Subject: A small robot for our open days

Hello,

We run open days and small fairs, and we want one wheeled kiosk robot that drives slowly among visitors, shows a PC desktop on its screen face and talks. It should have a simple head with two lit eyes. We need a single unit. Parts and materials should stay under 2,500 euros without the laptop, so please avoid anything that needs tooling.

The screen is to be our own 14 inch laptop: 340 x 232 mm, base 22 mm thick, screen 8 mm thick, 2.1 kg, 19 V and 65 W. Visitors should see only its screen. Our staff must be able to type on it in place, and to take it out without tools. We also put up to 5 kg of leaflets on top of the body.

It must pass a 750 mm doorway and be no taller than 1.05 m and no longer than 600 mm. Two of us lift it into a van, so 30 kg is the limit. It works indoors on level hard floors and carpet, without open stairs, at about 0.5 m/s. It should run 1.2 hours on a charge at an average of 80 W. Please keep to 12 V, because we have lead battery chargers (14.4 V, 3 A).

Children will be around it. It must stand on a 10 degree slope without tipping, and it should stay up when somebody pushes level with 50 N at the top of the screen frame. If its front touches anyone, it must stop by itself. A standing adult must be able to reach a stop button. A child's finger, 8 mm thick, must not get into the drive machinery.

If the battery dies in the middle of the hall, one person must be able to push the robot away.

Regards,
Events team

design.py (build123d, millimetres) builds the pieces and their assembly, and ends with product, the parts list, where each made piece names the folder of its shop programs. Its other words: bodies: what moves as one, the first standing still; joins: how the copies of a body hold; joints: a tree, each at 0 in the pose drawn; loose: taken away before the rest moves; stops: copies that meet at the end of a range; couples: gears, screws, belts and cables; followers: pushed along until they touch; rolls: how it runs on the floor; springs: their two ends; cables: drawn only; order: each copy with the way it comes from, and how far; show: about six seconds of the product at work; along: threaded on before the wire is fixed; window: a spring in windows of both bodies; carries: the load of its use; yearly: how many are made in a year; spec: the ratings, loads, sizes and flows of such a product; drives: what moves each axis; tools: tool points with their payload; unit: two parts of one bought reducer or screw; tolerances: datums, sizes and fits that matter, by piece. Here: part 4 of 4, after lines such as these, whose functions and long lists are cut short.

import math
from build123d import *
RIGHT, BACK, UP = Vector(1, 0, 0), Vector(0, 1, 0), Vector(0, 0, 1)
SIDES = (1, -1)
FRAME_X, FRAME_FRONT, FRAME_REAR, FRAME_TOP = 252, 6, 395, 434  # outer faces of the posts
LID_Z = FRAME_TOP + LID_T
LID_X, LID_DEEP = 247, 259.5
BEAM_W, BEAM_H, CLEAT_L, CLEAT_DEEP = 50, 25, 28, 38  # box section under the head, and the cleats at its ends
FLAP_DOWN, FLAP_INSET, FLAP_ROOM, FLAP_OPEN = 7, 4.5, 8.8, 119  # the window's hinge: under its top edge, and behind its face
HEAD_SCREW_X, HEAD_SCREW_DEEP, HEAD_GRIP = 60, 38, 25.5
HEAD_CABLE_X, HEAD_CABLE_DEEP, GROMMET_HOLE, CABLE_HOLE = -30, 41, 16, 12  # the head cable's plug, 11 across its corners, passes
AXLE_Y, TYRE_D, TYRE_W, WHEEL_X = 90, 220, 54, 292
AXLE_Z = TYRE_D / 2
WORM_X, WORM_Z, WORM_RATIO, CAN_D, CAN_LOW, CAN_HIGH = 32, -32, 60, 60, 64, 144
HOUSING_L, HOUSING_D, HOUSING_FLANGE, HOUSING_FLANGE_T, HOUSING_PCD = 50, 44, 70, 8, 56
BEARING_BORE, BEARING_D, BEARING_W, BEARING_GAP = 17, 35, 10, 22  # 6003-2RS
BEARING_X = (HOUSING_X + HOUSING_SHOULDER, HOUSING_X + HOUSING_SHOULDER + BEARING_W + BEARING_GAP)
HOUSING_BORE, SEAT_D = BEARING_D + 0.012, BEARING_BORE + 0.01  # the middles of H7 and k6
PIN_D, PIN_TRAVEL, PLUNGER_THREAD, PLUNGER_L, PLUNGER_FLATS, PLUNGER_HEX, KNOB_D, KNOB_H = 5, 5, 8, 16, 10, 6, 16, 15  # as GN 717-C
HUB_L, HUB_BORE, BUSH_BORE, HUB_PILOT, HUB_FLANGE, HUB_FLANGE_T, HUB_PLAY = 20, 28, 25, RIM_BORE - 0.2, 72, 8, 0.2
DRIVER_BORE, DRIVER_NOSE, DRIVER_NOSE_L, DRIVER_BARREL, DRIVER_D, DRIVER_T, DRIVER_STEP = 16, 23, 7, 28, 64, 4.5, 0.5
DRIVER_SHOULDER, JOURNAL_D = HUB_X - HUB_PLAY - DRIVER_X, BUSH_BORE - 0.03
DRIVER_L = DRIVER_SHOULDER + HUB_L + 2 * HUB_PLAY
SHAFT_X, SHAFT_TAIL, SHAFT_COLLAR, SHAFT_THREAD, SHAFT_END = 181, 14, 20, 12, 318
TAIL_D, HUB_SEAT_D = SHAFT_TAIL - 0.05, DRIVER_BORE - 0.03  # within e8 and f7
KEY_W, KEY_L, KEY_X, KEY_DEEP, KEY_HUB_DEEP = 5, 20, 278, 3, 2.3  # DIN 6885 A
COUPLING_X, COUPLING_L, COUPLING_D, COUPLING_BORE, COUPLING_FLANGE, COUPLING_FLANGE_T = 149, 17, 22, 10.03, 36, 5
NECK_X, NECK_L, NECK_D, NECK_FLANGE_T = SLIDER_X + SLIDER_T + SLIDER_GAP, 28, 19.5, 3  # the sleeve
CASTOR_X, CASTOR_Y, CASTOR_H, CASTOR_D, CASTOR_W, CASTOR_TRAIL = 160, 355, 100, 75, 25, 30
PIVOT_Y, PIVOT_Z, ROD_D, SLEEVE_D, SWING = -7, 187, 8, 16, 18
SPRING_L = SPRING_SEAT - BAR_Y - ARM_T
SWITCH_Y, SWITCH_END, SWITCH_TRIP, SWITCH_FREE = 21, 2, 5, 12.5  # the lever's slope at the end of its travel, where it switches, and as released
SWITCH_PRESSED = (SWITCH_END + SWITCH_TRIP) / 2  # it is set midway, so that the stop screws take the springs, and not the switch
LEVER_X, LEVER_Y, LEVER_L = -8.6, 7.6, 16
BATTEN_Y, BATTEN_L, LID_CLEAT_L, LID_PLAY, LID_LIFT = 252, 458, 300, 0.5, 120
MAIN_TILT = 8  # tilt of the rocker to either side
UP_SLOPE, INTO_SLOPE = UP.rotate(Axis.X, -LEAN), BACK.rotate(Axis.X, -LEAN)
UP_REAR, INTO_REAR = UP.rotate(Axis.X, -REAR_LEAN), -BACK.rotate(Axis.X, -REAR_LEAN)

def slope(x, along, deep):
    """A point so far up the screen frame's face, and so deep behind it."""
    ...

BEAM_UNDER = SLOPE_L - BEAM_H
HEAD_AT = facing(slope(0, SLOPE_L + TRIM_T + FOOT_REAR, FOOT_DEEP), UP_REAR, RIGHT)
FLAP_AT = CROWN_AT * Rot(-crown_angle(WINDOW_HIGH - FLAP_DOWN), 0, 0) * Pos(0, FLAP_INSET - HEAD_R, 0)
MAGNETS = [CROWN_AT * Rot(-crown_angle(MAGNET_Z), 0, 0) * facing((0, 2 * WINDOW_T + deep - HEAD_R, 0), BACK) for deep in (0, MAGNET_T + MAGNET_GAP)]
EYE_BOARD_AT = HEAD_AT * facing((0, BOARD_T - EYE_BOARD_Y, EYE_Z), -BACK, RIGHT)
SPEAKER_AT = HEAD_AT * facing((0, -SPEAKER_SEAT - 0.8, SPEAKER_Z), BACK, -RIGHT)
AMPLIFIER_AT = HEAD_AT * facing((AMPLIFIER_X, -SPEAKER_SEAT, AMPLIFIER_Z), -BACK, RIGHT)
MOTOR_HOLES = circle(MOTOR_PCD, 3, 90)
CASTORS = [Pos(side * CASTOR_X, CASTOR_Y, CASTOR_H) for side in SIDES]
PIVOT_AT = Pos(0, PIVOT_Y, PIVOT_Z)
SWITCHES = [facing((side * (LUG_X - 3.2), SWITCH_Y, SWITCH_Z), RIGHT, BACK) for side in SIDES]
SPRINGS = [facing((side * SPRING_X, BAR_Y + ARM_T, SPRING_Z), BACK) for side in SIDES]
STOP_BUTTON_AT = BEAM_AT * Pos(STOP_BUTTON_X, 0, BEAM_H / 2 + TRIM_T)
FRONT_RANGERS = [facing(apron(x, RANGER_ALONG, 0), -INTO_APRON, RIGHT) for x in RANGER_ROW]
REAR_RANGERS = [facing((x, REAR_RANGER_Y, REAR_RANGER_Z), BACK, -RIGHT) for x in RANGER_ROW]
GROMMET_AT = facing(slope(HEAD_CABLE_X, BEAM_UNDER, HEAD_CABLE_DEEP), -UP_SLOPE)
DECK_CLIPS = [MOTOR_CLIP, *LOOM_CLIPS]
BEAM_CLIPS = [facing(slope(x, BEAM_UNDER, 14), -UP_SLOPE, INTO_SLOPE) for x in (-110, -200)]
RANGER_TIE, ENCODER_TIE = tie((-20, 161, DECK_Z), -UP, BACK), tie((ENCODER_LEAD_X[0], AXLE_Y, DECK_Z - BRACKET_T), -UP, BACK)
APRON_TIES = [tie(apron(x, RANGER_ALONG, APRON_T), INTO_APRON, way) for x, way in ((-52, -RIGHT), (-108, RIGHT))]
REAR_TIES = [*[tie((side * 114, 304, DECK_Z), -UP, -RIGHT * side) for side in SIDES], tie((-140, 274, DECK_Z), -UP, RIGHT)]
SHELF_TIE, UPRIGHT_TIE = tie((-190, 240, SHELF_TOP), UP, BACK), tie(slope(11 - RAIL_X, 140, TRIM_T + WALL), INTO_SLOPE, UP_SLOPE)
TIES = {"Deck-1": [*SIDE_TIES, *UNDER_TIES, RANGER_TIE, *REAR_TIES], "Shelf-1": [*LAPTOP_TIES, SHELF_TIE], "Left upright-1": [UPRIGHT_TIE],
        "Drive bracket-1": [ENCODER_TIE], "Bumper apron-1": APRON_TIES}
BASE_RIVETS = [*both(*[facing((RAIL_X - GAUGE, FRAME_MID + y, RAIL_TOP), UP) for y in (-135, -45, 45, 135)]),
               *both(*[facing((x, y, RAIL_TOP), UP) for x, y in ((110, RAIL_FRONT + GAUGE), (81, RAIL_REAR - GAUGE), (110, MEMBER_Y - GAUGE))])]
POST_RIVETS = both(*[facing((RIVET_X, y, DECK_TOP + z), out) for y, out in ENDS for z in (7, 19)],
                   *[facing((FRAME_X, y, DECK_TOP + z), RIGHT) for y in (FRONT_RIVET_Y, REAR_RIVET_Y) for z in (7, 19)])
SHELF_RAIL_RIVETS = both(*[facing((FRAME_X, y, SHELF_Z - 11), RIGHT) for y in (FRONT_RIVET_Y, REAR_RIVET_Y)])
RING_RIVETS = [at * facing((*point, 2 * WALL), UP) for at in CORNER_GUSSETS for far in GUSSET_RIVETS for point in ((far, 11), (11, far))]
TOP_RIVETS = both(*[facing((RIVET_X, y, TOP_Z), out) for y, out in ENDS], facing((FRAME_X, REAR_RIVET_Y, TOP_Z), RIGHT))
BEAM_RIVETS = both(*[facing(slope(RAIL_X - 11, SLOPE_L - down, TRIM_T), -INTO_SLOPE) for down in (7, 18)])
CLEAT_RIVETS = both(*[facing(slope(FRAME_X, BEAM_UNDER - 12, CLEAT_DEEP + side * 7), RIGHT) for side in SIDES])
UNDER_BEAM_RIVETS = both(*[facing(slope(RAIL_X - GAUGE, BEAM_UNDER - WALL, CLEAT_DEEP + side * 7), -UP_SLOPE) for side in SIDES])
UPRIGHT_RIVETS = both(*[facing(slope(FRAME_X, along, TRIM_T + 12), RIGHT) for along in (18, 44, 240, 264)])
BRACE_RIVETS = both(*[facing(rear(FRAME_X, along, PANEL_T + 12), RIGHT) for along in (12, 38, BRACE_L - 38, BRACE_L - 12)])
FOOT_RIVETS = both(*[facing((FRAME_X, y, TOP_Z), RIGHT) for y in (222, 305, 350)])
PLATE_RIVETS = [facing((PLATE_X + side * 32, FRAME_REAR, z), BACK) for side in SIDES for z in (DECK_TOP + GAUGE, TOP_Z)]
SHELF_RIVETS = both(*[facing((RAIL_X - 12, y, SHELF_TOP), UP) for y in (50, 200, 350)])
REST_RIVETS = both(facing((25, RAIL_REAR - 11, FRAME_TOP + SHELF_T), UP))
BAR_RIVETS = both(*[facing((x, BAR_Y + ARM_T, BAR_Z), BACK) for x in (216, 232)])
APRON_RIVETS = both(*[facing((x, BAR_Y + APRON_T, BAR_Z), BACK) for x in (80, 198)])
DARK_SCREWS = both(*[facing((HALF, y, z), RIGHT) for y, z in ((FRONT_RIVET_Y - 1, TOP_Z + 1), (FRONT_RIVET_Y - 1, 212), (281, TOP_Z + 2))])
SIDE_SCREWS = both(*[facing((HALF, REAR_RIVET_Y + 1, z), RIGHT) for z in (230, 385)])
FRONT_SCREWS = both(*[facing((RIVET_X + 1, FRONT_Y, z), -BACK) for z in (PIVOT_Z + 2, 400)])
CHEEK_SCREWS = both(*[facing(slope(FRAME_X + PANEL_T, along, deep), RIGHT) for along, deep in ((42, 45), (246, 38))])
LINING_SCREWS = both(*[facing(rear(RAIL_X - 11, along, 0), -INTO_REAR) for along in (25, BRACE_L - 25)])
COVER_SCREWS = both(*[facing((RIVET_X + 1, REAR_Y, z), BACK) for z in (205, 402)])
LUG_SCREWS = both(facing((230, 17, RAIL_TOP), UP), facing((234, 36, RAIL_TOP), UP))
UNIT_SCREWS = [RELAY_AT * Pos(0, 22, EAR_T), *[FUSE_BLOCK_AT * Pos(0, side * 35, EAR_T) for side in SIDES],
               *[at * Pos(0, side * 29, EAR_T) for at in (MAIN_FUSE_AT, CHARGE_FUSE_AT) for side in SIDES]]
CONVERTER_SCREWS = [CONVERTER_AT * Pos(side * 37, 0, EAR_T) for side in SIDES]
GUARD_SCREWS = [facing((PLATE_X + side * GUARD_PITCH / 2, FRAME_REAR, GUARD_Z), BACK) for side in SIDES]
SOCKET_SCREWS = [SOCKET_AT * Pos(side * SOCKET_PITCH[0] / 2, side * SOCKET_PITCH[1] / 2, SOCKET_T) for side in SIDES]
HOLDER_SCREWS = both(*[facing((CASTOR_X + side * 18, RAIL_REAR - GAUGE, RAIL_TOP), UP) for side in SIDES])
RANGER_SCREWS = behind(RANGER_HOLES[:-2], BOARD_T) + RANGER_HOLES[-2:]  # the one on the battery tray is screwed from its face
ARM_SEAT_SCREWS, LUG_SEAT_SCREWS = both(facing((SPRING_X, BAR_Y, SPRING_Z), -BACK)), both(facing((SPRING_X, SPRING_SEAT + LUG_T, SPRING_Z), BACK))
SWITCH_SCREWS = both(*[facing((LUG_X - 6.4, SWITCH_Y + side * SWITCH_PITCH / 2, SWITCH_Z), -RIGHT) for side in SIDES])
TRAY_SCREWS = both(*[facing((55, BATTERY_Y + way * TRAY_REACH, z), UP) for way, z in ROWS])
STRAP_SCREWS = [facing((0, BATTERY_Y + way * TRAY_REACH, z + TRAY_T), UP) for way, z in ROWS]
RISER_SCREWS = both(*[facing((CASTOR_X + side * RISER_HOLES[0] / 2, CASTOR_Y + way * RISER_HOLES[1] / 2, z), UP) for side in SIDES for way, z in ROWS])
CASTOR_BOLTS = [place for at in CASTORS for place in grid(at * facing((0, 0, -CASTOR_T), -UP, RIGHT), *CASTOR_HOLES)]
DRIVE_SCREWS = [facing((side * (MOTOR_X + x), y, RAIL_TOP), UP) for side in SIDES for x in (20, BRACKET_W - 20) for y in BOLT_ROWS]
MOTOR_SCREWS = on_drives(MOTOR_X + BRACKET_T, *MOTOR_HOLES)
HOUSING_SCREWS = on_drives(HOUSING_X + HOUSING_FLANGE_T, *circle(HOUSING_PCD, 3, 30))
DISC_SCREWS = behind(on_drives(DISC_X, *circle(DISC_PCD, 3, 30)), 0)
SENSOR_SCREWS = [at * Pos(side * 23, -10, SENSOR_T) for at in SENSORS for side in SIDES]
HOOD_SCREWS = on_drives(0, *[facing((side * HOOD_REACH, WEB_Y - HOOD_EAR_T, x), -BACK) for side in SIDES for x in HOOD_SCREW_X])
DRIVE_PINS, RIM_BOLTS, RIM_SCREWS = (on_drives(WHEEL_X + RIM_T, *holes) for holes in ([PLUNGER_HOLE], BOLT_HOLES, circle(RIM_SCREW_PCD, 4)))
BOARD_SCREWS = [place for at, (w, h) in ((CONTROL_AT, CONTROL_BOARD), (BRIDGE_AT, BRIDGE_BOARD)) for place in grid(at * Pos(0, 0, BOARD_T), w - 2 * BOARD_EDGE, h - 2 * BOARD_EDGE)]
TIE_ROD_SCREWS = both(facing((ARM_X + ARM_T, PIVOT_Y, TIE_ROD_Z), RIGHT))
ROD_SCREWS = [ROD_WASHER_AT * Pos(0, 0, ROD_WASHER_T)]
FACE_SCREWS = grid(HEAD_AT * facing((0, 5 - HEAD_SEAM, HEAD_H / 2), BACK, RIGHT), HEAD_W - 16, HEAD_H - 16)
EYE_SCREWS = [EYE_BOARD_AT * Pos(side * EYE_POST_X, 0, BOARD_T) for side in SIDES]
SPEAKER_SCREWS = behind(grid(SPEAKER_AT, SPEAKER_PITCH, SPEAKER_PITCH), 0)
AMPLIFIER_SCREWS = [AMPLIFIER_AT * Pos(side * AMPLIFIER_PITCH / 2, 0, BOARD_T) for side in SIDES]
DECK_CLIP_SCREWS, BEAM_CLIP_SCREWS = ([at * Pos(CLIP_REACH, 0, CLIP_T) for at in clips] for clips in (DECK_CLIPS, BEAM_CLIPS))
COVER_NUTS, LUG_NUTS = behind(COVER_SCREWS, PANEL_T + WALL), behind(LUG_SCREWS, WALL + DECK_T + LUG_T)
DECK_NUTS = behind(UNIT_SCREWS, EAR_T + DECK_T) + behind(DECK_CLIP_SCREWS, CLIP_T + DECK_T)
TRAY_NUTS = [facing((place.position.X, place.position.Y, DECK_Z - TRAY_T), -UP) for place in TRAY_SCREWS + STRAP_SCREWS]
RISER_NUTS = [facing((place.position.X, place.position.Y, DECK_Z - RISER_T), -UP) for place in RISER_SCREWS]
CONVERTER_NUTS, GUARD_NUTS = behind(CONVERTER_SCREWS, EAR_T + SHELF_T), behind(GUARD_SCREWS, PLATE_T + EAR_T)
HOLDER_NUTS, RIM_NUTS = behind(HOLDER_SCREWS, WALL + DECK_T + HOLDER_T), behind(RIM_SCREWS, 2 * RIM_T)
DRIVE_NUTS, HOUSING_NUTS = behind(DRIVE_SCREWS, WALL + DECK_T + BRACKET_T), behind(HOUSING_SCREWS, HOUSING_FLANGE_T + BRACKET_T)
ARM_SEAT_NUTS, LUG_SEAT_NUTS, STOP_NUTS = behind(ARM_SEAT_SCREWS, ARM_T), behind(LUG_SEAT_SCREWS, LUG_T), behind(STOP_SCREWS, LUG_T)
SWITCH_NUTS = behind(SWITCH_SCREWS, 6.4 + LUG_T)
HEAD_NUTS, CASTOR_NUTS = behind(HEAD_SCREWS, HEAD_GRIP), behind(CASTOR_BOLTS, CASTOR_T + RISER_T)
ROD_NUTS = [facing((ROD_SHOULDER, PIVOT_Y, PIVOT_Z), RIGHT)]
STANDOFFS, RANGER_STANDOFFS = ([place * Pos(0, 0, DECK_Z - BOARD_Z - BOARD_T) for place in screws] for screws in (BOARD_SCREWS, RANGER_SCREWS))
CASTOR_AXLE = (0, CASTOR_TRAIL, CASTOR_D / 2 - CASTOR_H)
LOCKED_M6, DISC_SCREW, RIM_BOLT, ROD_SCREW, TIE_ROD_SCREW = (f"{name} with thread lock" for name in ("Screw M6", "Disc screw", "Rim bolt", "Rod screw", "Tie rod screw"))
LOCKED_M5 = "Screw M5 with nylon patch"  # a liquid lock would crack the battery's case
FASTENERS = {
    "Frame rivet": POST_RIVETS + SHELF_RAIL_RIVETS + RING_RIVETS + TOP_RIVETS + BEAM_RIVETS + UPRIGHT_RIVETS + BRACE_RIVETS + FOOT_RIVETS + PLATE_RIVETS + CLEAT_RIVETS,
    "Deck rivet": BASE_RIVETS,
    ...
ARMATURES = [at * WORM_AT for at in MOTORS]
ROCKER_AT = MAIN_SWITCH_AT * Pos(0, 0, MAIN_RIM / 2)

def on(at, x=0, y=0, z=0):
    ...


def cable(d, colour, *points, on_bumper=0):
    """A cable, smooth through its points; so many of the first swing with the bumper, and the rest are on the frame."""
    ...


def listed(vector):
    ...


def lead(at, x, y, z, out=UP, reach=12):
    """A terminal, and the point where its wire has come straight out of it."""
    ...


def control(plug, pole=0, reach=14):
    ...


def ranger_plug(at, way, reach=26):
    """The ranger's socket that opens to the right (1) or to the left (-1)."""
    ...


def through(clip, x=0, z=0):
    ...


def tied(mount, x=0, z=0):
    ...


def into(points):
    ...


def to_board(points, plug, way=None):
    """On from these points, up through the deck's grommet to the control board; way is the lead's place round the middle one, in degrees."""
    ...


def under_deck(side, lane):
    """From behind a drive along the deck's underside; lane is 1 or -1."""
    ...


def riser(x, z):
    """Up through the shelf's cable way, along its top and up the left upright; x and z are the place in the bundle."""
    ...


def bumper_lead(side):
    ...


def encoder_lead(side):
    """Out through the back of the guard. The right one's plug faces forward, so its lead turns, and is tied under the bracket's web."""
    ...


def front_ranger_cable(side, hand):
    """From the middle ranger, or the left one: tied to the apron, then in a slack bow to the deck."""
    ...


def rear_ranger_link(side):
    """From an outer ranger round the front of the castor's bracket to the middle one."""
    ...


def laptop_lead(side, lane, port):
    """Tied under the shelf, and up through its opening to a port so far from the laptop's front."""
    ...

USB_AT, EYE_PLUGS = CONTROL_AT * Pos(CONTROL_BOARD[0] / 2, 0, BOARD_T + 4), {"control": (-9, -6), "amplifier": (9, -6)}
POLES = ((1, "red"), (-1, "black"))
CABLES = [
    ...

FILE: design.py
    *[cable(3, "grey", *to_board([*bumper_lead(side), *under_deck(side, 1)], f"{hand} bumper", 90 - 30 * side)) for side, hand in zip(SIDES, ("right", "left"))],
    *[cable(3, "grey", *to_board([*encoder_lead(side), *under_deck(side, -1)], f"{hand} encoder", 90 - 90 * side)) for side, hand in zip(SIDES, ("right", "left"))],
    cable(3, "grey", *ranger_plug(FRONT_RANGERS[0], -1), *into(ranger_plug(FRONT_RANGERS[2], 1)), on_bumper=4),
    *[front_ranger_cable(side, hand) for side, hand in zip(SIDES, ("right", "left"))],
    *[cable(3, "grey", *rear_ranger_link(side)) for side in SIDES],
    cable(3, "grey", *to_board([*ranger_plug(REAR_RANGERS[1], -1, 5), (-184, 362, 127), (-182, 310, 138), (-168, 280, 147), *tied(REAR_TIES[2]), (-102, 262, 143)], "rear ranger")),
    *[cable(1.4, "black", *control("stop", 1.6 * pole), *riser(2.7 * pole, 1), slope(-226 + 2 * pole, 246 - 4 * pole, 13), slope(-165 + 14 * pole, 237, 25 - 3 * pole),
            *into(lead(STOP_BUTTON_AT, 14 * pole, 0, -47, -UP_SLOPE, 6))) for pole in SIDES],
    cable(3.5, "black", *lead(USB_AT, 0, 0, 0, RIGHT, 20), (-70, 232, 196), (-150, 262, 296), *laptop_lead(-1, 1, 110)),
    cable(2.6, "black", *control("audio"), (-142, 225, 260), *laptop_lead(-1, -1, 70)),
    cable(4, "black", *control("head"), *riser(0, -1.9), slope(-228, 260, 16), *through(BEAM_CLIPS[1]), *through(BEAM_CLIPS[0]), slope(-72, BEAM_UNDER - 14, 20),
          slope(-40, BEAM_UNDER - 22, HEAD_CABLE_DEEP - 6), on(GROMMET_AT, z=6), on(GROMMET_AT, z=-BEAM_H - HEAD_GRIP - 2), on(HEAD_AT, -38, -36, 75), on(HEAD_AT, -22, -48, 110),
          *into(lead(EYE_BOARD_AT, *EYE_PLUGS["control"], -7, -INTO_REAR, 10))),
    *[cable(1.4, colour, *lead(EYE_BOARD_AT * Pos(2.5 * k, 0, 0), *EYE_PLUGS["amplifier"], -7, -INTO_REAR, 10), on(HEAD_AT, 22 + 3 * k, -42, 140),
            *into(lead(AMPLIFIER_AT, 3.5 * k - 6, -10.5, 10, INTO_REAR, 10))) for k, colour in ((-1, "red"), (0, "black"), (1, "white"))],
    *[cable(1.4, colour, *lead(AMPLIFIER_AT, 6 + 2 * pole, -10.5, 10, INTO_REAR, 8), on(HEAD_AT, 50, -34, 120), *into(lead(SPEAKER_AT, -22.3, 4 * pole, -12, RIGHT, 8))) for pole, colour in POLES],
]


# ---------------------------------------------------------------- pieces, and the order of assembly

ANGLE, SHEET, STEEL, BAR_STEEL = "aluminium 6063-T6", "aluminium 5052-H32", "mild steel S235", "free-cutting steel 11SMnPb30"
WHITE, BLACK, BRIGHT = "#f2f2ee plastic", "black paint", "aluminium"
MOTOR = "wiper motor 12 V 40 W with worm gearbox 60:1, 50 rpm, suppressed, three M6 on 51, 10 mm shaft with 4 mm cross hole, clockwise with plus on red"
WHEEL = "pneumatic cart wheel 220 x 54, split steel rim with 35 bore, clamped by four M6, four M8 on 56, 50 kg"
CASTOR = "swivel castor 75 x 25, rubber, plate 77 x 67, 100 high, 60 kg"
LAPTOP = "laptop 14 inch, 19 V 65 W, with its own battery"
PLUNGER = "index plunger M8, pin 5, travel 5, with rest position"
MICROSWITCH = "lever microswitch 20 x 10, 5 A, solder tags"
STOP_BUTTON = "emergency stop button for a 22 mm hole, 40 mm mushroom, twist release, 1 NC"
ROCKER_SWITCH = "rectangular rocker switch 31 x 25, cut-out 28.5 x 22, 2-pole, 16 A"
CHARGE_SOCKET = "XLR panel socket, female, 4 poles, D size, latching, 50 V 10 A"
PANEL_SCREW = "countersunk tapping screw ISO7050 ST3.5 x 9.5-F"


def made(material, finish, *names):
    return {name: {"folder": name.lower().replace(" ", "_"), "material": material, "finish": finish} for name in names}


def handed(*names):
    return [f"{hand} {name}" for name in names for hand in ("Right", "Left")]


def bought(name, material, finish, grams, *threads, **more):
    return {"bought": name, "material": material, "finish": finish, "grams": grams, **({"threads": list(threads)} if threads else {}), **more}


def thread(male, d, pitch, start, end, at=Location()):
    return {"male": male, "d": d, "pitch": pitch, "from": listed(on(at, z=start)), "to": listed(on(at, z=end))}


def one(*names):
    return [f"{name}-1" for name in names]


def pair(*names):
    return [f"{name}-{n}" for name in names for n in (1, 2)]


def copies(name, places):
    """The names of the fasteners that stand at these places."""
    return [f"{name}-{k}" for k, place in enumerate(FASTENERS[name], 1) if any(place is other for other in places)]


def right_of(places, side):
    return [place for place in places if side * place.position.X > 0]


def put(names, way=None, travel=30, **more):
    return {"put": names, **({"from": listed(way), "travel": travel} if way else {}), **more}


def moved(names, *path):
    return {"put": names, "path": [listed(move) for move in path]}


def driven(name, places, travel=25, sense=1):
    """Steps that fit these fasteners, one for each way that they come from."""
    ways = {}
    for place in places:
        ways.setdefault(tuple(listed(Plane(place).z_dir * sense)), []).append(place)
    return [put(copies(name, group), Vector(way), travel) for way, group in ways.items()]


def aside(name, steps):
    return {"group": name, "steps": steps}


def drive_steps(n, side):
    out, own = RIGHT * side, lambda *names: [f"{name}-{n}" for name in names]
    here = lambda places: right_of(places, side)
    bearing = lambda k: [f"Bearing {ring} ring-{2 * n - 1 + k}" for ring in ("inner", "outer")]
    return [
        aside(f"coupling {n}", [put(own("Coupling")), put(own("Encoder disc"), -out), *driven(DISC_SCREW, here(DISC_SCREWS))]),
        aside(f"shaft {n}", [put(own("Stub shaft")), put(bearing(0), -out, 70), put(bearing(1), out, 70)]),
        aside(f"housing {n}", [put(own("Bearing housing")), put([f"@shaft {n}"], out, 110), put(own("Circlip"), out, 60)]),
        aside(f"drive {n}", [
            put(own("Drive bracket")), *driven("Clinch nut M6", here(DRIVE_NUTS + HOUSING_NUTS), 10),
            put(own("Gearbox", "Gearbox cover", "Worm wheel", "Motor can", "Armature"), -out, 40), *driven(LOCKED_M6, here(MOTOR_SCREWS), 90),
            moved([f"@coupling {n}"], out * 21, -UP * 90), put(own("Spring pin"), BACK, 50),
            moved(own("Coupling slider"), out * 6, -UP * 70), put(own("Coupling sleeve"), -UP, 70),
            put([f"@housing {n}"], out, 60), *driven(LOCKED_M6, here(HOUSING_SCREWS)),
            put([f"Spring pin-{n + 2}"], -UP, 50),
            moved(own("Encoder sensor"), BACK * side * 33, -UP * 5, BACK * side * 70), *driven("Screw M3", here(SENSOR_SCREWS), 10),
            *[moved(copies("Tie mount", [mount]), -UP * 6, BACK * 90) for mount in here([ENCODER_TIE])]]),
        moved([f"@drive {n}"], -BACK * side * 12, -UP * 130), *driven(LOCKED_M6, here(DRIVE_SCREWS)),
        put(own("Drive guard"), -UP, 90), *driven("Screw M3", here(HOOD_SCREWS))]


def bumper_bracket_steps(n, side, hand):
    here = lambda places: right_of(places, side)
    return [
        aside(f"bumper bracket {n}", [
            put(one(f"{hand} bumper bracket")), *driven("Clinch nut M4", here(LUG_NUTS), 10), *driven("Screw M4", here(LUG_SEAT_SCREWS)), *driven("Lock nut M4", here(LUG_SEAT_NUTS), 15),
            put([f"Bumper switch-{n}", f"Switch lever-{n}"], -RIGHT * side), *driven("Switch screw", here(SWITCH_SCREWS)), *driven("Lock nut M2", here(SWITCH_NUTS), 10)]),
        put([f"@bumper bracket {n}"], -UP, 60), *driven("Screw M4", here(LUG_SCREWS))]


def castor_steps(n, side):
    here, own = lambda places: right_of(places, side), lambda *names: [f"{name}-{n}" for name in names]
    bolts = lambda way: [place for place in here(CASTOR_BOLTS) if way * (place.position.X - side * CASTOR_X) > 0]
    return [
        aside(f"castor {n}", [put(own("Castor bracket")), *driven("Clinch nut M5", here(RISER_NUTS), 10), put(own("Castor plate", "Castor fork", "Castor wheel"), -UP),
                              *[moved(copies("Castor bolt", bolts(way)), -UP * 18, RIGHT * way * 60) for way in SIDES], *driven("Lock nut M8", here(CASTOR_NUTS))]),
        put([f"@castor {n}"], -UP), *driven(LOCKED_M5, here(RISER_SCREWS))]


def ranger_steps(n):
    own = slice(2 * n - 2, 2 * n)
    return [*driven("Board standoff", RANGER_STANDOFFS[own], sense=-1), put([f"Range sensor-{n}"], Plane(RANGER_SCREWS[own][0]).z_dir, 16), *driven("Screw M3", RANGER_SCREWS[own], 10)]


def wheel_steps(n, side):
    """Four screws with lock nuts keep the rim's halves together, on the hub and off it."""
    out, own = RIGHT * side, lambda *names: [f"{name}-{n}" for name in names]
    return [put(own("Key"), BACK * side, 15), put(own("Drive plate"), out, 70),
            aside(f"hub {n}", [put(own("Wheel hub")), put(own("Hub bush"), -out)]), put([f"@hub {n}"], out, 70), put(own("Axle washer"), out), put(own("Axle nut"), out),
            aside(f"wheel {n}", [put(own("Tyre", "Inner tube", "Outer rim", "Inner rim")), *driven("Rim screw", right_of(RIM_SCREWS, side), 40),
                                 *driven("Lock nut M6", right_of(RIM_NUTS, side), 40)]),
            put([f"@wheel {n}"], out, 80), *driven(RIM_BOLT, right_of(RIM_BOLTS, side)), put(own("Drive pin body", "Drive pin"), out)]


def wheel_body(n, side):
    turning = ("Worm wheel", "Coupling", "Coupling slider", "Coupling sleeve", "Spring pin", "Encoder disc", "Stub shaft", "Key", "Drive plate", "Wheel hub", "Hub bush",
               "Drive pin body", "Axle washer", "Axle nut", "Outer rim", "Inner rim", "Tyre", "Inner tube")
    return [*[f"{name}-{n}" for name in turning], f"Spring pin-{n + 2}", f"Bearing inner ring-{2 * n - 1}", f"Bearing inner ring-{2 * n}",
            *copies(DISC_SCREW, right_of(DISC_SCREWS, side)), *copies(RIM_BOLT, right_of(RIM_BOLTS, side)),
            *copies("Rim screw", right_of(RIM_SCREWS, side)), *copies("Lock nut M6", right_of(RIM_NUTS, side))]


def pressed(name, places, into_piece):
    return [[copy, into_piece, "press"] for copy in copies(name, places)]


def hinge(name, base, at, axis, **more):
    return {"name": name, "type": "hinge", "on": base, "moves": name, "at": listed(at), "axis": listed(axis), **more}


HANDS = ((1, 1, "Right"), (2, -1, "Left"))
GUSSETS = [f"Corner gusset-{n}" for n in (1, 2, 3, 4)]

product = {
    "name": "Wheeled kiosk robot with screen face",
    "yearly": 1,
    "pieces": {
        **made(SHEET, BRIGHT, "Deck", "Corner gusset", "Shelf", "Screen bracket", "Switch plate", "Battery strap", "Castor bracket",
               *handed("foot gusset", "head gusset", "bumper arm")),
        **made(SHEET, BLACK, "Battery tray", "Ranger bracket", "Bumper apron", *handed("bumper bracket")),
        **made(ANGLE, BRIGHT, "Rear rail", "Cross member", "Front top rail", "Rear top rail", "Brace", "Head beam", "Beam cleat", "Lid batten", "Lid cleat", "Bumper bar",
               *handed("base rail", "front post", "rear post", "top rail", "shelf rail", "upright")),
        **made(ANGLE, BLACK, "Front rail"),
        **made("PVC", WHITE, "Front panel", "Rear cover", "Beam cover", *handed("side panel", "cheek", "side strip")),
        **made("PVC", "#f7f1dc plastic", "Lid", "Lid lip"),
        **made("PVC", "#9aa5a6 plastic", "Recess lining"),
        **made("PA12", "#f2f2f4 paint", "Head base", "Head cover", "Head foot"),
        **made("PA12", "black plastic", "Drive guard"),
        **made("acrylic", BLACK, "Head window"),
        **made("acrylic", "clear", "Window catch", "Window knuckle"),
        **made(STEEL, BLACK, "Drive bracket"),
        **made("steel C45", "zinc steel", "Stub shaft"),
        **made(BAR_STEEL, "zinc steel", "Drive plate", "Wheel hub", "Coupling", "Coupling sleeve", "Bumper rod"),
        **made("acetal (POM)", "white plastic", "Coupling slider"),
        **made("aluminium 6061-T6", BRIGHT, "Bearing housing", "Tie rod"),
        **made("stainless steel 304", "stainless steel", "Encoder disc", "Bumper spring"),
        **made("rubber EPDM", "black rubber", "Bumper strip", "Rod sleeve"),
        **made("FR4", "green", "Eye board", "Control board", "Motor bridge board"),

        "Gearbox": bought(MOTOR, "aluminium A380", "cast aluminium", 230, *[thread(False, 6, 1, 0, -15, at) for at in MOTOR_HOLES]),
        "Gearbox cover": bought(MOTOR, "steel DC01", "zinc steel", 40),
        "Worm wheel": bought(MOTOR, "acetal (POM)", "white plastic", 80),
        "Motor can": bought(MOTOR, "steel DC01", BLACK, 400),
        "Armature": bought(MOTOR, "steel", "copper", 350),
        "Tyre": bought(WHEEL, "rubber", "black rubber", 420),
        "Inner tube": bought(WHEEL, "rubber", "black rubber", 110),
        "Outer rim": bought(WHEEL, "steel DC01", "chrome", 145),
        "Inner rim": bought(WHEEL, "steel DC01", "chrome", 145),
        "Castor plate": bought(CASTOR, "zinc steel", "zinc steel", 153),
        "Castor fork": bought(CASTOR, "zinc steel", "zinc steel", 194),
        "Castor wheel": bought(CASTOR, "rubber", "grey", 92),
        "Bearing inner ring": {"bought": "BEARING 6003"},
        "Bearing outer ring": {"bought": "BEARING 6003"},
        "Circlip": bought("bore circlip DIN 472 35 x 1.5, groove 37 x 1.6", "spring steel", "blackened steel", 3.5, flexible=True),
        "Key": bought("parallel key DIN6885 A 5 x 5 x 20, steel C45", "steel C45", "steel", 3.7),
        "Spring pin": bought("spring pin ISO 8752 4 x 24", "spring steel", "blackened steel", 1.4),
        "Drive pin body": bought(PLUNGER, "zinc steel", "zinc steel", 7, thread(True, PLUNGER_THREAD, 1.25, -1, -PLUNGER_L)),
        "Drive pin": bought(PLUNGER, "steel pin with a pa6 knob", "black", 7),
        "Hub bush": bought("wrapped composite bush 25 x 28 x 20", "steel, lined with bronze and PTFE", "steel", 19),
        "Encoder sensor": bought("slotted optical encoder sensor, two channels, 5 V 20 mA", "PC", "black plastic", 9),
        "Axle washer": bought("wide washer 13 x 32 x 2.5, zinc steel", "zinc steel", "zinc steel", 13),
        "Axle nut": {"bought": "ISO7040 M12", "finish": "blackened steel"},
        "Battery": bought("sealed lead traction battery 12 V 15 Ah, 151 x 98 x 95", "ABS", "dark grey plastic", 4400),
        "Strap pad": bought("self-adhesive foam pad 80 x 25 x 9", "foam", "black foam", 2),
        "Screen pad": bought("self-adhesive hook and loop pad 70 x 25", "fabric", "black fabric", 2),
        "Hook and loop strip": bought("self-adhesive hook and loop strip 180 x 25", "fabric", "black fabric", 4),
        "Laptop base": bought(LAPTOP, "ABS", "black plastic", 1500),
        "Laptop bezel": bought(LAPTOP, "ABS", "black plastic", 270),
        "Laptop display": bought(LAPTOP, "glass", "#2f6fd6 plastic", 330),
        "Lip buffer": {"bought": "FOOT 10x3"},
        "Window pin": {"bought": "ISO2338 2x12"},
        "Window magnet": {"bought": "MAGNET 6x3"},
        "Rod washer": {"bought": "ISO7089 M5"},
        "Range sensor": bought("ultrasonic range sensor module 58 x 20, two transducers, I2C on two sockets, 5 V 4 mA, 3 cm to 4 m", "FR4", "black plastic", 10),
        "Bumper switch": bought(MICROSWITCH, "pbt", "black plastic", 1.6),
        "Switch lever": bought(MICROSWITCH, "stainless steel 301", "stainless steel", 0.15),
        "Bar plug": bought("ribbed tube end plug for tube 15 x 15 x 1.5", "LDPE", "black plastic", 1),
        "Rod spacer": bought("spacer sleeve 16 x 8.4 x 16, black", "PA6", "black plastic", 3),
        "Stop button body": bought(STOP_BUTTON, "pa6", "yellow plastic", 14, thread(True, 22, 1.5, -13, -0.5)),
        "Stop button head": bought(STOP_BUTTON, "pa6", "red plastic", 14),
        "Stop button nut": bought(STOP_BUTTON, "pa6", "grey plastic", 4, thread(False, 22, 1.5, 0, 6)),
        "Stop button contacts": bought(STOP_BUTTON, "pa6", "grey plastic", 17),
        "Main switch": bought(ROCKER_SWITCH, "pa66", "black plastic", 11),
        "Main switch rocker": bought(ROCKER_SWITCH, "pa66", "black plastic", 3.6),
        "Charge socket": bought(CHARGE_SOCKET, "pa66", "black plastic", 20),
        "Converter": bought("DC-DC converter 12 V to 19 V, 4 A, potted", "aluminium", BRIGHT, 130),
        "Battery guard": bought("low-voltage disconnect 12 V 30 A, off at 11 V, on at 12.5 V, potted", "ABS", "black plastic", 55),
        "Motor relay": bought("car relay 12 V 30 A, coil 80 ohm, with bracket", "PA6", "black plastic", 32),
        "Fuse block": bought("blade fuse block, three ways on one feed, with minus bus, fuses 15 A, 10 A and 3 A", "PBT", "black plastic", 80),
        "Main fuse": bought("blade fuse holder with screw terminals, fuse 25 A", "PBT", "black plastic", 20),
        "Charge fuse": bought("blade fuse holder with screw terminals, fuse 5 A", "PBT", "black plastic", 20),
        "Speaker": bought("loudspeaker 52 x 52 x 32, 8 ohm, 5 W", "steel", BLACK, 105),
        "Amplifier": bought("mini amplifier module 12 V 5 W", "FR4", "blue", 12),
        "Eye LED": {"bought": "LED 5", "finish": "#ffe000 plastic"},
        "Beam grommet": bought("rubber grommet for a 16 mm hole, 16 x 12, 2 mm panel", "rubber", "black rubber", 1.3, flexible=True),
        "Deck grommet": bought("rubber grommet for a 20 mm hole, 20 x 15, 3 mm panel", "rubber", "black rubber", 2.2, flexible=True),
        "Tie mount": bought("self-adhesive tie mount 12 x 12, with cable tie 2.5 x 100, nylon", "PA6", "black plastic", 0.6),
        "Cable clip": bought("nylon P-clip 8 mm, 10 wide, M4, black", "PA6", "black plastic", 0.8),
        "Frame rivet": bought("blind rivet 4 x 8, 90 degree countersunk head, aluminium", "aluminium", BRIGHT, 0.7, set=True),
        "Deck rivet": bought("blind rivet ISO 15977 4 x 10, aluminium", "aluminium", BRIGHT, 0.8, set=True),
        "Sheet rivet": bought("blind rivet ISO 15977 4 x 8, aluminium", "aluminium", BRIGHT, 0.7, set=True),
        "Apron rivet": bought("blind rivet ISO 15977 4 x 6, aluminium", "aluminium", BRIGHT, 0.6, set=True),
        "Side screw": bought(PANEL_SCREW + ", black", "steel", "blackened steel", 0.7, thread(True, 3.5, -1.3, -2, -9.5)),
        "Panel screw": bought(PANEL_SCREW + ", white head", "steel", "white paint", 0.7, thread(True, 3.5, -1.3, -2, -9.5)),
        **{name: {"bought": standard} for name, standard in {
            "Screw M3": "ISO7380 M3x6", DISC_SCREW: "ISO7380 M3x6", "Screw M4": "ISO7380 M4x12", "Short screw M4": "ISO7380 M4x8",
            "Lock nut M2": "ISO10511 M2", LOCKED_M5: "ISO4762 M5x12", LOCKED_M6: "ISO4762 M6x16", "Stop screw": "ISO4762 M4x10",
            "Switch screw": "ISO4762 M2x12", ROD_SCREW: "ISO7380 M5x10", "Rim screw": "ISO7380 M6x12", "Head screw": "ISO4762 M5x35", "Face screw": "TAPPING 3.5x16", "Small screw": "TAPPING 2.9x8",
            "Clip screw": "TAPPING 3.5x9.5", RIM_BOLT: "ISO4017 M8x12", "Castor bolt": "ISO4017 M8x16", "Clinch nut M4": "CLINCH M4", "Clinch nut M5": "CLINCH M5",
            "Clinch nut M6": "CLINCH M6", "Lock nut M4": "ISO10511 M4", "Lock nut M5": "ISO7040 M5", "Lock nut M6": "ISO7040 M6",
            "Lock nut M8": "ISO7040 M8", TIE_ROD_SCREW: "ISO10642 M3x10"}.items()},
        "Board standoff": {"bought": "STANDOFF M3x12", "finish": "blackened steel"},
    },
    "bodies": {
        "frame": one("Deck"),
        **{f"{hand.lower()} wheel": wheel_body(n, side) for n, side, hand in HANDS},
        **{f"{hand.lower()} drive pin": [f"Drive pin-{n}"] for n, side, hand in HANDS},
        **{f"{hand.lower()} armature": [f"Armature-{n}"] for n, side, hand in HANDS},
        **{f"{hand.lower()} castor swivel": [f"Castor fork-{n}"] for n, side, hand in HANDS},
        **{f"{hand.lower()} castor wheel": [f"Castor wheel-{n}"] for n, side, hand in HANDS},
        "lid": [*one("Lid", "Lid lip", "Lid batten", "Lid cleat"), *pair("Lip buffer")],
        "window": [*one("Head window", "Window catch", "Window magnet"), *pair("Window knuckle", "Window pin")],
        "bumper": [*one("Bumper bar", "Bumper strip", "Bumper apron", "Tie rod", *handed("bumper arm")), *pair("Bar plug", TIE_ROD_SCREW), *copies("Sheet rivet", BAR_RIVETS),
                   *copies("Apron rivet", APRON_RIVETS), *copies("Screw M4", ARM_SEAT_SCREWS), *copies("Lock nut M4", ARM_SEAT_NUTS), *copies("Tie mount", APRON_TIES),
                   *[f"Range sensor-{n}" for n in (1, 2, 3)], *copies("Board standoff", RANGER_STANDOFFS[:6]), *copies("Screw M3", RANGER_SCREWS[:6])],
        **{f"{hand.lower()} switch lever": [f"Switch lever-{n}"] for n, side, hand in HANDS},
        "stop button": one("Stop button head"),
        "main switch": one("Main switch rocker"),
    },
    "joins": [
        *pressed("Clinch nut M4", DECK_NUTS, "Deck-1"), *pressed("Board standoff", STANDOFFS, "Deck-1"),
        *pressed("Clinch nut M5", TRAY_NUTS, "Battery tray-1"), *pressed("Clinch nut M4", CONVERTER_NUTS, "Shelf-1"),
        *pressed("Board standoff", RANGER_STANDOFFS[:6], "Bumper apron-1"), *pressed("Board standoff", RANGER_STANDOFFS[10:], "Battery tray-1"),
        *[join for n, side, hand in HANDS for join in (
            *pressed("Clinch nut M6", right_of(DRIVE_NUTS + HOUSING_NUTS, side), f"Drive bracket-{n}"),
            *pressed("Clinch nut M5", right_of(RISER_NUTS, side), f"Castor bracket-{n}"),
            *pressed("Clinch nut M4", right_of(HOLDER_NUTS, side), f"Ranger bracket-{n}"), *pressed("Board standoff", right_of(RANGER_STANDOFFS[6:10], side), f"Ranger bracket-{n}"),
            *pressed("Clinch nut M4", right_of(LUG_NUTS, side), f"{hand} bumper bracket-1"),
            *pressed("Clinch nut M4", right_of(COVER_NUTS, side), f"{hand} rear post-1"),
            [f"Bearing inner ring-{2 * n - 1}", f"Stub shaft-{n}", "press"], [f"Bearing inner ring-{2 * n}", f"Stub shaft-{n}", "press"],
            [f"Spring pin-{n}", f"Coupling-{n}", "press"], [f"Spring pin-{n + 2}", f"Coupling sleeve-{n}", "press"],
            [f"Hub bush-{n}", f"Wheel hub-{n}", "press"], [f"Bar plug-{n}", "Bumper bar-1", "press"],
            # PVC is bonded to aluminium by an elastic bead, so that it can grow; the bead's thickness is left out
            [f"{hand} side strip-1", f"{hand} upright-1", "glue"], [f"{hand} side strip-1", f"{hand} cheek-1", "glue"], ["Beam cover-1", f"{hand} side strip-1", "glue"],
            [f"Hook and loop strip-{n}", "Shelf-1", "glue"], [f"Hook and loop strip-{n}", "Laptop base-1", "glue"], [f"Eye LED-{n}", "Eye board-1", "solder"],
            [f"Lip buffer-{n}", "Lid lip-1", "glue"], [f"Window knuckle-{n}", "Head window-1", "glue"], [f"Window pin-{n}", f"Window knuckle-{n}", "glue"])],
        *[[copy, host, "glue"] for host, places in TIES.items() for copy in copies("Tie mount", places)],
        ["Main switch-1", "Switch plate-1", "snap"], ["Beam grommet-1", "Head beam-1", "snap"], ["Deck grommet-1", "Deck-1", "snap"],
        ["Lid lip-1", "Lid-1", "glue"], ["Lid batten-1", "Lid-1", "glue"], ["Lid cleat-1", "Lid-1", "glue"], ["Bumper strip-1", "Bumper bar-1", "glue"],
        ["Window catch-1", "Head window-1", "glue"], ["Window magnet-1", "Window catch-1", "glue"], ["Window magnet-2", "Head cover-1", "glue"],
        ["Strap pad-1", "Battery strap-1", "glue"], ["Screen pad-1", "Screen bracket-1", "glue"], ["Screen pad-1", "Laptop bezel-1", "glue"],
    ],
    "joints": [
        *[hinge(f"{hand.lower()} wheel", "frame", (side * WHEEL_X, AXLE_Y, AXLE_Z), RIGHT) for n, side, hand in HANDS],
        *[{"name": f"{hand.lower()} drive pin", "type": "slide", "on": f"{hand.lower()} wheel", "moves": f"{hand.lower()} drive pin", "at": listed(on(DRIVE_PINS[n - 1])),
           "axis": listed(RIGHT * side), "range": [0, PIN_TRAVEL]} for n, side, hand in HANDS],
        *[hinge(f"{hand.lower()} armature", "frame", on(ARMATURES[n - 1]), UP) for n, side, hand in HANDS],
        *[hinge(f"{hand.lower()} castor swivel", "frame", on(CASTORS[n - 1]), UP) for n, side, hand in HANDS],
        *[hinge(f"{hand.lower()} castor wheel", f"{hand.lower()} castor swivel", on(CASTORS[n - 1], *CASTOR_AXLE), RIGHT) for n, side, hand in HANDS],
        {"name": "lid", "type": "slide", "on": "frame", "moves": "lid", "at": [0, LID_DEEP / 2, FRAME_TOP], "axis": listed(UP), "range": [0, LID_LIFT], "loose": True},
        hinge("window", "frame", on(FLAP_AT), -RIGHT, range=[0, FLAP_OPEN], holds_by="hand"),
        hinge("bumper", "frame", on(PIVOT_AT), RIGHT, range=[0, SWING]),
        *[hinge(f"{hand.lower()} switch lever", "frame", on(SWITCHES[n - 1], LEVER_X, LEVER_Y), RIGHT, range=[SWITCH_END - SWITCH_PRESSED, SWITCH_FREE - SWITCH_PRESSED]) for n, side, hand in HANDS],
        {"name": "stop button", "type": "slide", "on": "frame", "moves": "stop button", "at": listed(on(STOP_BUTTON_AT)), "axis": listed(-UP_SLOPE), "range": [0, 5]},
        hinge("main switch", "frame", on(ROCKER_AT), RIGHT, range=[0, 2 * MAIN_TILT]),
    ],
    "stops": [
        {"joint": "lid", "at": 0, "between": ["Lid-1", "Front top rail-1"]},
        *[{"joint": "window", "at": at, "between": ["Head window-1", "Head cover-1"]} for at in (0, FLAP_OPEN)],
        *[{"joint": "bumper", "at": at, "between": ["Right bumper arm-1", "Stop screw-1"]} for at in (0, SWING)],
    ],
    "couples": [{"follows": f"{hand.lower()} armature", "drive": f"{hand.lower()} wheel", "ratio": side * WORM_RATIO, "between": [f"Armature-{n}", f"Worm wheel-{n}"], "unit": True}
                for n, side, hand in HANDS],
    "followers": [{"joint": f"{hand.lower()} switch lever", "between": [f"Switch lever-{n}", f"{hand} bumper arm-1"], "toward": 1} for n, side, hand in HANDS],
    "springs": [{"copy": f"Bumper spring-{n}", "from": ["bumper", listed(on(at))], "to": ["frame", listed(on(at, z=SPRING_L))]} for n, at in enumerate(SPRINGS, 1)],
    "rolls": {"along": listed(-BACK), "wheels": [["right wheel", "Tyre-1"], ["left wheel", "Tyre-2"],
                                                 ["right castor wheel", "Castor wheel-1"], ["left castor wheel", "Castor wheel-2"]]},
    # There is no separate brake: the 60:1 worm locks itself
    "drives": [{"joint": f"{hand.lower()} wheel", "by": [f"Motor can-{n}", f"Armature-{n}"], "rated": 3, "peak": 6, "speed": 270, "brake": True} for n, side, hand in HANDS],
    "tools": [{"on": "Lid-1", "at": [0, LID_DEEP / 2, LID_Z], "payload_kg": 5}],
    "carries": [{"on": ["Lid-1"], "newtons": 50}],
    "tolerances": {  # bearing seats H7 and k6; the drive plate's seat H7/f7, and its journal f7; keyways N9 and JS9; the shaft's tail in the coupling sleeve H8/e8
        "Bearing housing": {"general": "ISO 2768-mK", "features": [{"at": [0, 0, HOUSING_L / 2], "size": [-0.012, 0.013], "ra": 1.6}]},
        "Stub shaft": {"general": "ISO 2768-mK", "features": [
            *[{"at": [SEAT_D / 2, 0, x + BEARING_W / 2 - SHAFT_X], "size": [-0.009, 0.002], "ra": 0.4} for x in BEARING_X],
            {"at": [-HUB_SEAT_D / 2, 0, KEY_X - SHAFT_X], "size": [-0.004, 0.014], "ra": 0.8}, {"at": [TAIL_D / 2, 0, NECK_L / 2], "size": [-0.009, 0.018]},
            *[{"at": [DRIVER_BORE / 2 - KEY_DEEP / 2, side * KEY_W / 2, KEY_X - SHAFT_X], "place": 0.015} for side in SIDES]]},
        "Drive plate": {"general": "ISO 2768-fK", "features": [
            {"at": [-DRIVER_BORE / 2, 0, DRIVER_L / 2], "size": "H7", "ra": 1.6}, {"at": [JOURNAL_D / 2, 0, DRIVER_L - HUB_L / 2], "size": [-0.011, 0.01], "ra": 0.8},
            *[{"at": [DRIVER_BORE / 2 + 1, side * KEY_W / 2, DRIVER_L / 2], "place": 0.015} for side in SIDES]]},
        "Wheel hub": {"general": "ISO 2768-fK", "features": [{"at": [-HUB_BORE / 2, 0, HUB_L / 2], "size": "H7", "ra": 1.6}]},
        "Coupling": {"general": "ISO 2768-fK", "features": [{"at": [0, COUPLING_BORE / 2, COUPLING_L / 2], "size": "H8"}]},
        "Coupling slider": {"general": "ISO 2768-fK"},
        "Coupling sleeve": {"general": "ISO 2768-fK", "features": [{"at": [SHAFT_TAIL / 2, 0, NECK_L / 2], "size": "H8"}]},
    },
    "cables": CABLES,
    "order": [
        put(one("Deck")), *driven("Clinch nut M4", DECK_NUTS, 10), *driven("Board standoff", STANDOFFS, sense=-1),
        put(one("Deck grommet"), UP), *driven("Tie mount", TIES["Deck-1"]),
        put(one("Front rail", "Rear rail", "Cross member"), UP), put(one(*handed("base rail")), UP), *driven("Deck rivet", BASE_RIVETS),
        *[step for n, side, hand in HANDS for step in drive_steps(n, side)],
        aside("tray", [put(one("Battery tray")), *driven("Clinch nut M5", TRAY_NUTS, 10), *ranger_steps(6)]), put(["@tray"], -UP, 90), *driven(LOCKED_M5, TRAY_SCREWS),
        *[aside(f"ranger {n}", [put([f"Ranger bracket-{n}"]), *driven("Clinch nut M4", right_of(HOLDER_NUTS, side), 10), *ranger_steps(n + 3)]) for n, side, hand in HANDS],
        put(["@ranger 1"], -UP), put(["@ranger 2"], -UP), *driven("Screw M4", HOLDER_SCREWS),
        *[step for n, side, hand in HANDS for step in castor_steps(n, side)],
        put(one(*handed("front post", "rear post")), UP), *driven("Frame rivet", POST_RIVETS), *driven("Clinch nut M4", COVER_NUTS, 10),
        *[step for hand in HANDS for step in bumper_bracket_steps(*hand)],

        put(one("Control board", "Motor bridge board"), UP), *driven("Screw M3", BOARD_SCREWS),
        put(one("Motor relay", "Fuse block", "Main fuse", "Charge fuse"), UP), *driven("Screw M4", UNIT_SCREWS),
        put(copies("Cable clip", DECK_CLIPS), UP), *driven("Short screw M4", DECK_CLIP_SCREWS),
        put(one("Battery"), UP, 120), aside("strap", [put(one("Battery strap")), put(one("Strap pad"), -UP)]), put(["@strap"], UP, 40), *driven(LOCKED_M5, STRAP_SCREWS),

        *[moved(one(f"{hand} shelf rail"), -RIGHT * side * 25, UP * 90) for n, side, hand in HANDS], *driven("Frame rivet", SHELF_RAIL_RIVETS),
        aside("shelf", [put(one("Shelf")), *driven("Clinch nut M4", CONVERTER_NUTS, 10), put(one("Converter"), -UP), *driven("Short screw M4", CONVERTER_SCREWS),
                        *driven("Tie mount", TIES["Shelf-1"]), put(pair("Hook and loop strip"), UP)]),
        put(["@shelf"], UP, 90), *driven("Sheet rivet", SHELF_RIVETS),

        aside("top ring", [put(GUSSETS[:1]), put(one("Front top rail"), UP), put(GUSSETS[1:2], -UP), put(one(*handed("top rail")), UP), put(GUSSETS[2:], -UP), put(one("Rear top rail"), UP),
                           *driven("Frame rivet", RING_RIVETS),
                           put(one("Screen bracket"), UP), *driven("Sheet rivet", REST_RIVETS), put(one("Screen pad"), -INTO_SLOPE)]),
        put(["@top ring"], UP, 90), *driven("Frame rivet", TOP_RIVETS),
        aside("switch plate", [put(one("Switch plate")), put(one("Main switch", "Main switch rocker"), BACK, 40), put(one("Charge socket"), BACK), *driven("Small screw", SOCKET_SCREWS),
                               put(one("Battery guard"), -BACK), *driven("Screw M4", GUARD_SCREWS), *driven("Lock nut M4", GUARD_NUTS)]),
        put(["@switch plate"], BACK, 70), *driven("Frame rivet", PLATE_RIVETS),

        aside("screen frame", [
            put(one("Head beam")), put(one("Beam grommet"), -UP_SLOPE), put(copies("Cable clip", BEAM_CLIPS), -UP_SLOPE), *driven("Clip screw", BEAM_CLIP_SCREWS),
            put(one(*handed("upright")), -INTO_SLOPE), *driven("Frame rivet", BEAM_RIVETS), *driven("Tie mount", [UPRIGHT_TIE]),
            put(pair("Beam cleat"), INTO_SLOPE, 40), *driven("Sheet rivet", UNDER_BEAM_RIVETS),
            put(one("Right head gusset", "Right foot gusset"), RIGHT), put(one("Left head gusset", "Left foot gusset"), -RIGHT), *driven("Frame rivet", UPRIGHT_RIVETS + CLEAT_RIVETS),
            put(pair("Brace"), BACK), *driven("Frame rivet", BRACE_RIVETS)]),
        put(["@screen frame"], UP, 40), *driven("Frame rivet", FOOT_RIVETS),

        put(one("Front panel"), UP, 270), *driven("Panel screw", FRONT_SCREWS),
        put(pair("Bumper spring"), -BACK, 70),
        aside("apron", [put(one("Bumper apron")), *[step for n in (1, 2, 3) for step in ranger_steps(n)], *driven("Tie mount", APRON_TIES)]),
        aside("bumper", [put(one("Bumper bar")), put(["Bar plug-1"], RIGHT), put(["Bar plug-2"], -RIGHT), put(one("Bumper strip"), -BACK), put(one(*handed("bumper arm")), BACK),
                         *driven("Sheet rivet", BAR_RIVETS), *driven("Screw M4", ARM_SEAT_SCREWS), *driven("Lock nut M4", ARM_SEAT_NUTS, 15),
                         put(["@apron"], BACK), *driven("Apron rivet", APRON_RIVETS), put(one("Tie rod"), BACK), *driven(TIE_ROD_SCREW, TIE_ROD_SCREWS)]),
        # The stop screws go in first, and hold the arms against the springs while the rod is pushed through
        put(["@bumper"], -BACK, 70), *[moved([f"Stop screw-{n}"], -RIGHT * side * 20, -UP * 60) for n, side, hand in HANDS], *driven("Lock nut M4", STOP_NUTS, 15),
        aside("rod", [put(one("Bumper rod")), put(one("Rod washer"), -RIGHT), *driven(ROD_SCREW, ROD_SCREWS)]),
        put(one("Rod sleeve"), -BACK), put(["@rod"], -RIGHT, 560), put(one("Rod spacer"), RIGHT, 40), *driven("Lock nut M6", ROD_NUTS),

        put(one("Right cheek", "Right side panel"), RIGHT, 80), put(one("Left cheek", "Left side panel"), -RIGHT, 80),
        *driven("Panel screw", CHEEK_SCREWS + SIDE_SCREWS), *driven("Side screw", DARK_SCREWS),
        put(one(*handed("side strip")), -INTO_SLOPE, 70), put(one("Beam cover"), UP_SLOPE, 70),

        put(one("Head foot"), UP_SLOPE),
        aside("head", [put(one("Head base")), put(one("Speaker", "Amplifier"), INTO_REAR, 90), *driven("Small screw", SPEAKER_SCREWS + AMPLIFIER_SCREWS),
                       put(one("Eye board"), INTO_REAR), put(pair("Eye LED"), INTO_REAR), *driven("Small screw", EYE_SCREWS)]),
        put(["@head"], UP_SLOPE), moved(pair("Head screw"), -UP_SLOPE * 60, INTO_SLOPE * 130), *driven("Lock nut M5", HEAD_NUTS, 15),
        aside("window", [put(one("Head window")), put([*one("Window catch"), *pair("Window knuckle")], -INTO_REAR), put(["Window magnet-1"], -INTO_REAR)]),
        aside("face", [put(one("Head cover")), put(["Window magnet-2"], -Plane(MAGNETS[1]).z_dir), put(["@window"], INTO_REAR),
                       *[moved([f"Window pin-{n}"], -RIGHT * side * 14, -INTO_REAR * 70) for n, side, hand in HANDS]]),
        put(["@face"], INTO_REAR, 70), *driven("Face screw", FACE_SCREWS, 50),

        put(one("Stop button body", "Stop button head"), UP_SLOPE),
        moved(one("Stop button nut"), -UP_SLOPE * 60, INTO_SLOPE * 130), moved(one("Stop button contacts"), -UP_SLOPE * 60, INTO_SLOPE * 130),
        put(one("Recess lining"), -INTO_REAR), *driven("Panel screw", LINING_SCREWS),
        put(one("Rear cover"), BACK, 50), *driven("Short screw M4", COVER_SCREWS),
        # With the lid off, the laptop is used in place, or goes in and out open, without tools
        moved(one("Laptop base", "Laptop bezel", "Laptop display"), -BACK * 10, UP * 62, (UP - BACK) * 200),
        aside("lid", [put(one("Lid")), put(one("Lid lip"), UP), put(one("Lid batten", "Lid cleat"), -UP), put(pair("Lip buffer"), BACK, 15)]), put(["@lid"], UP, 90),
        *[step for n, side, hand in HANDS for step in wheel_steps(n, side)],
    ],
    "show": [
        {"light": True, "seconds": 0.4}, {"move": {"roll": 560}, "seconds": 1.4}, {"move": {"roll": 640}, "seconds": 0.6}, {"move": {"roll": 655, "bumper": SWING}, "seconds": 0.3},
        {"move": {"roll": 595, "bumper": 0, "right castor swivel": 180, "left castor swivel": -180}, "seconds": 0.6}, {"move": {"roll": 460}, "seconds": 1},
        {"move": {"lid": LID_LIFT, "window": 100}, "seconds": 1}, {"move": {"lid": 0, "window": 0}, "seconds": 0.9},
    ],
    "spec": {"size": [2 * WHEEL_X + TYRE_W, None, 920], "grams": 26800, "volts": 12, "watts": 80, "run_hours": 1.2, "use": "indoor"},
}
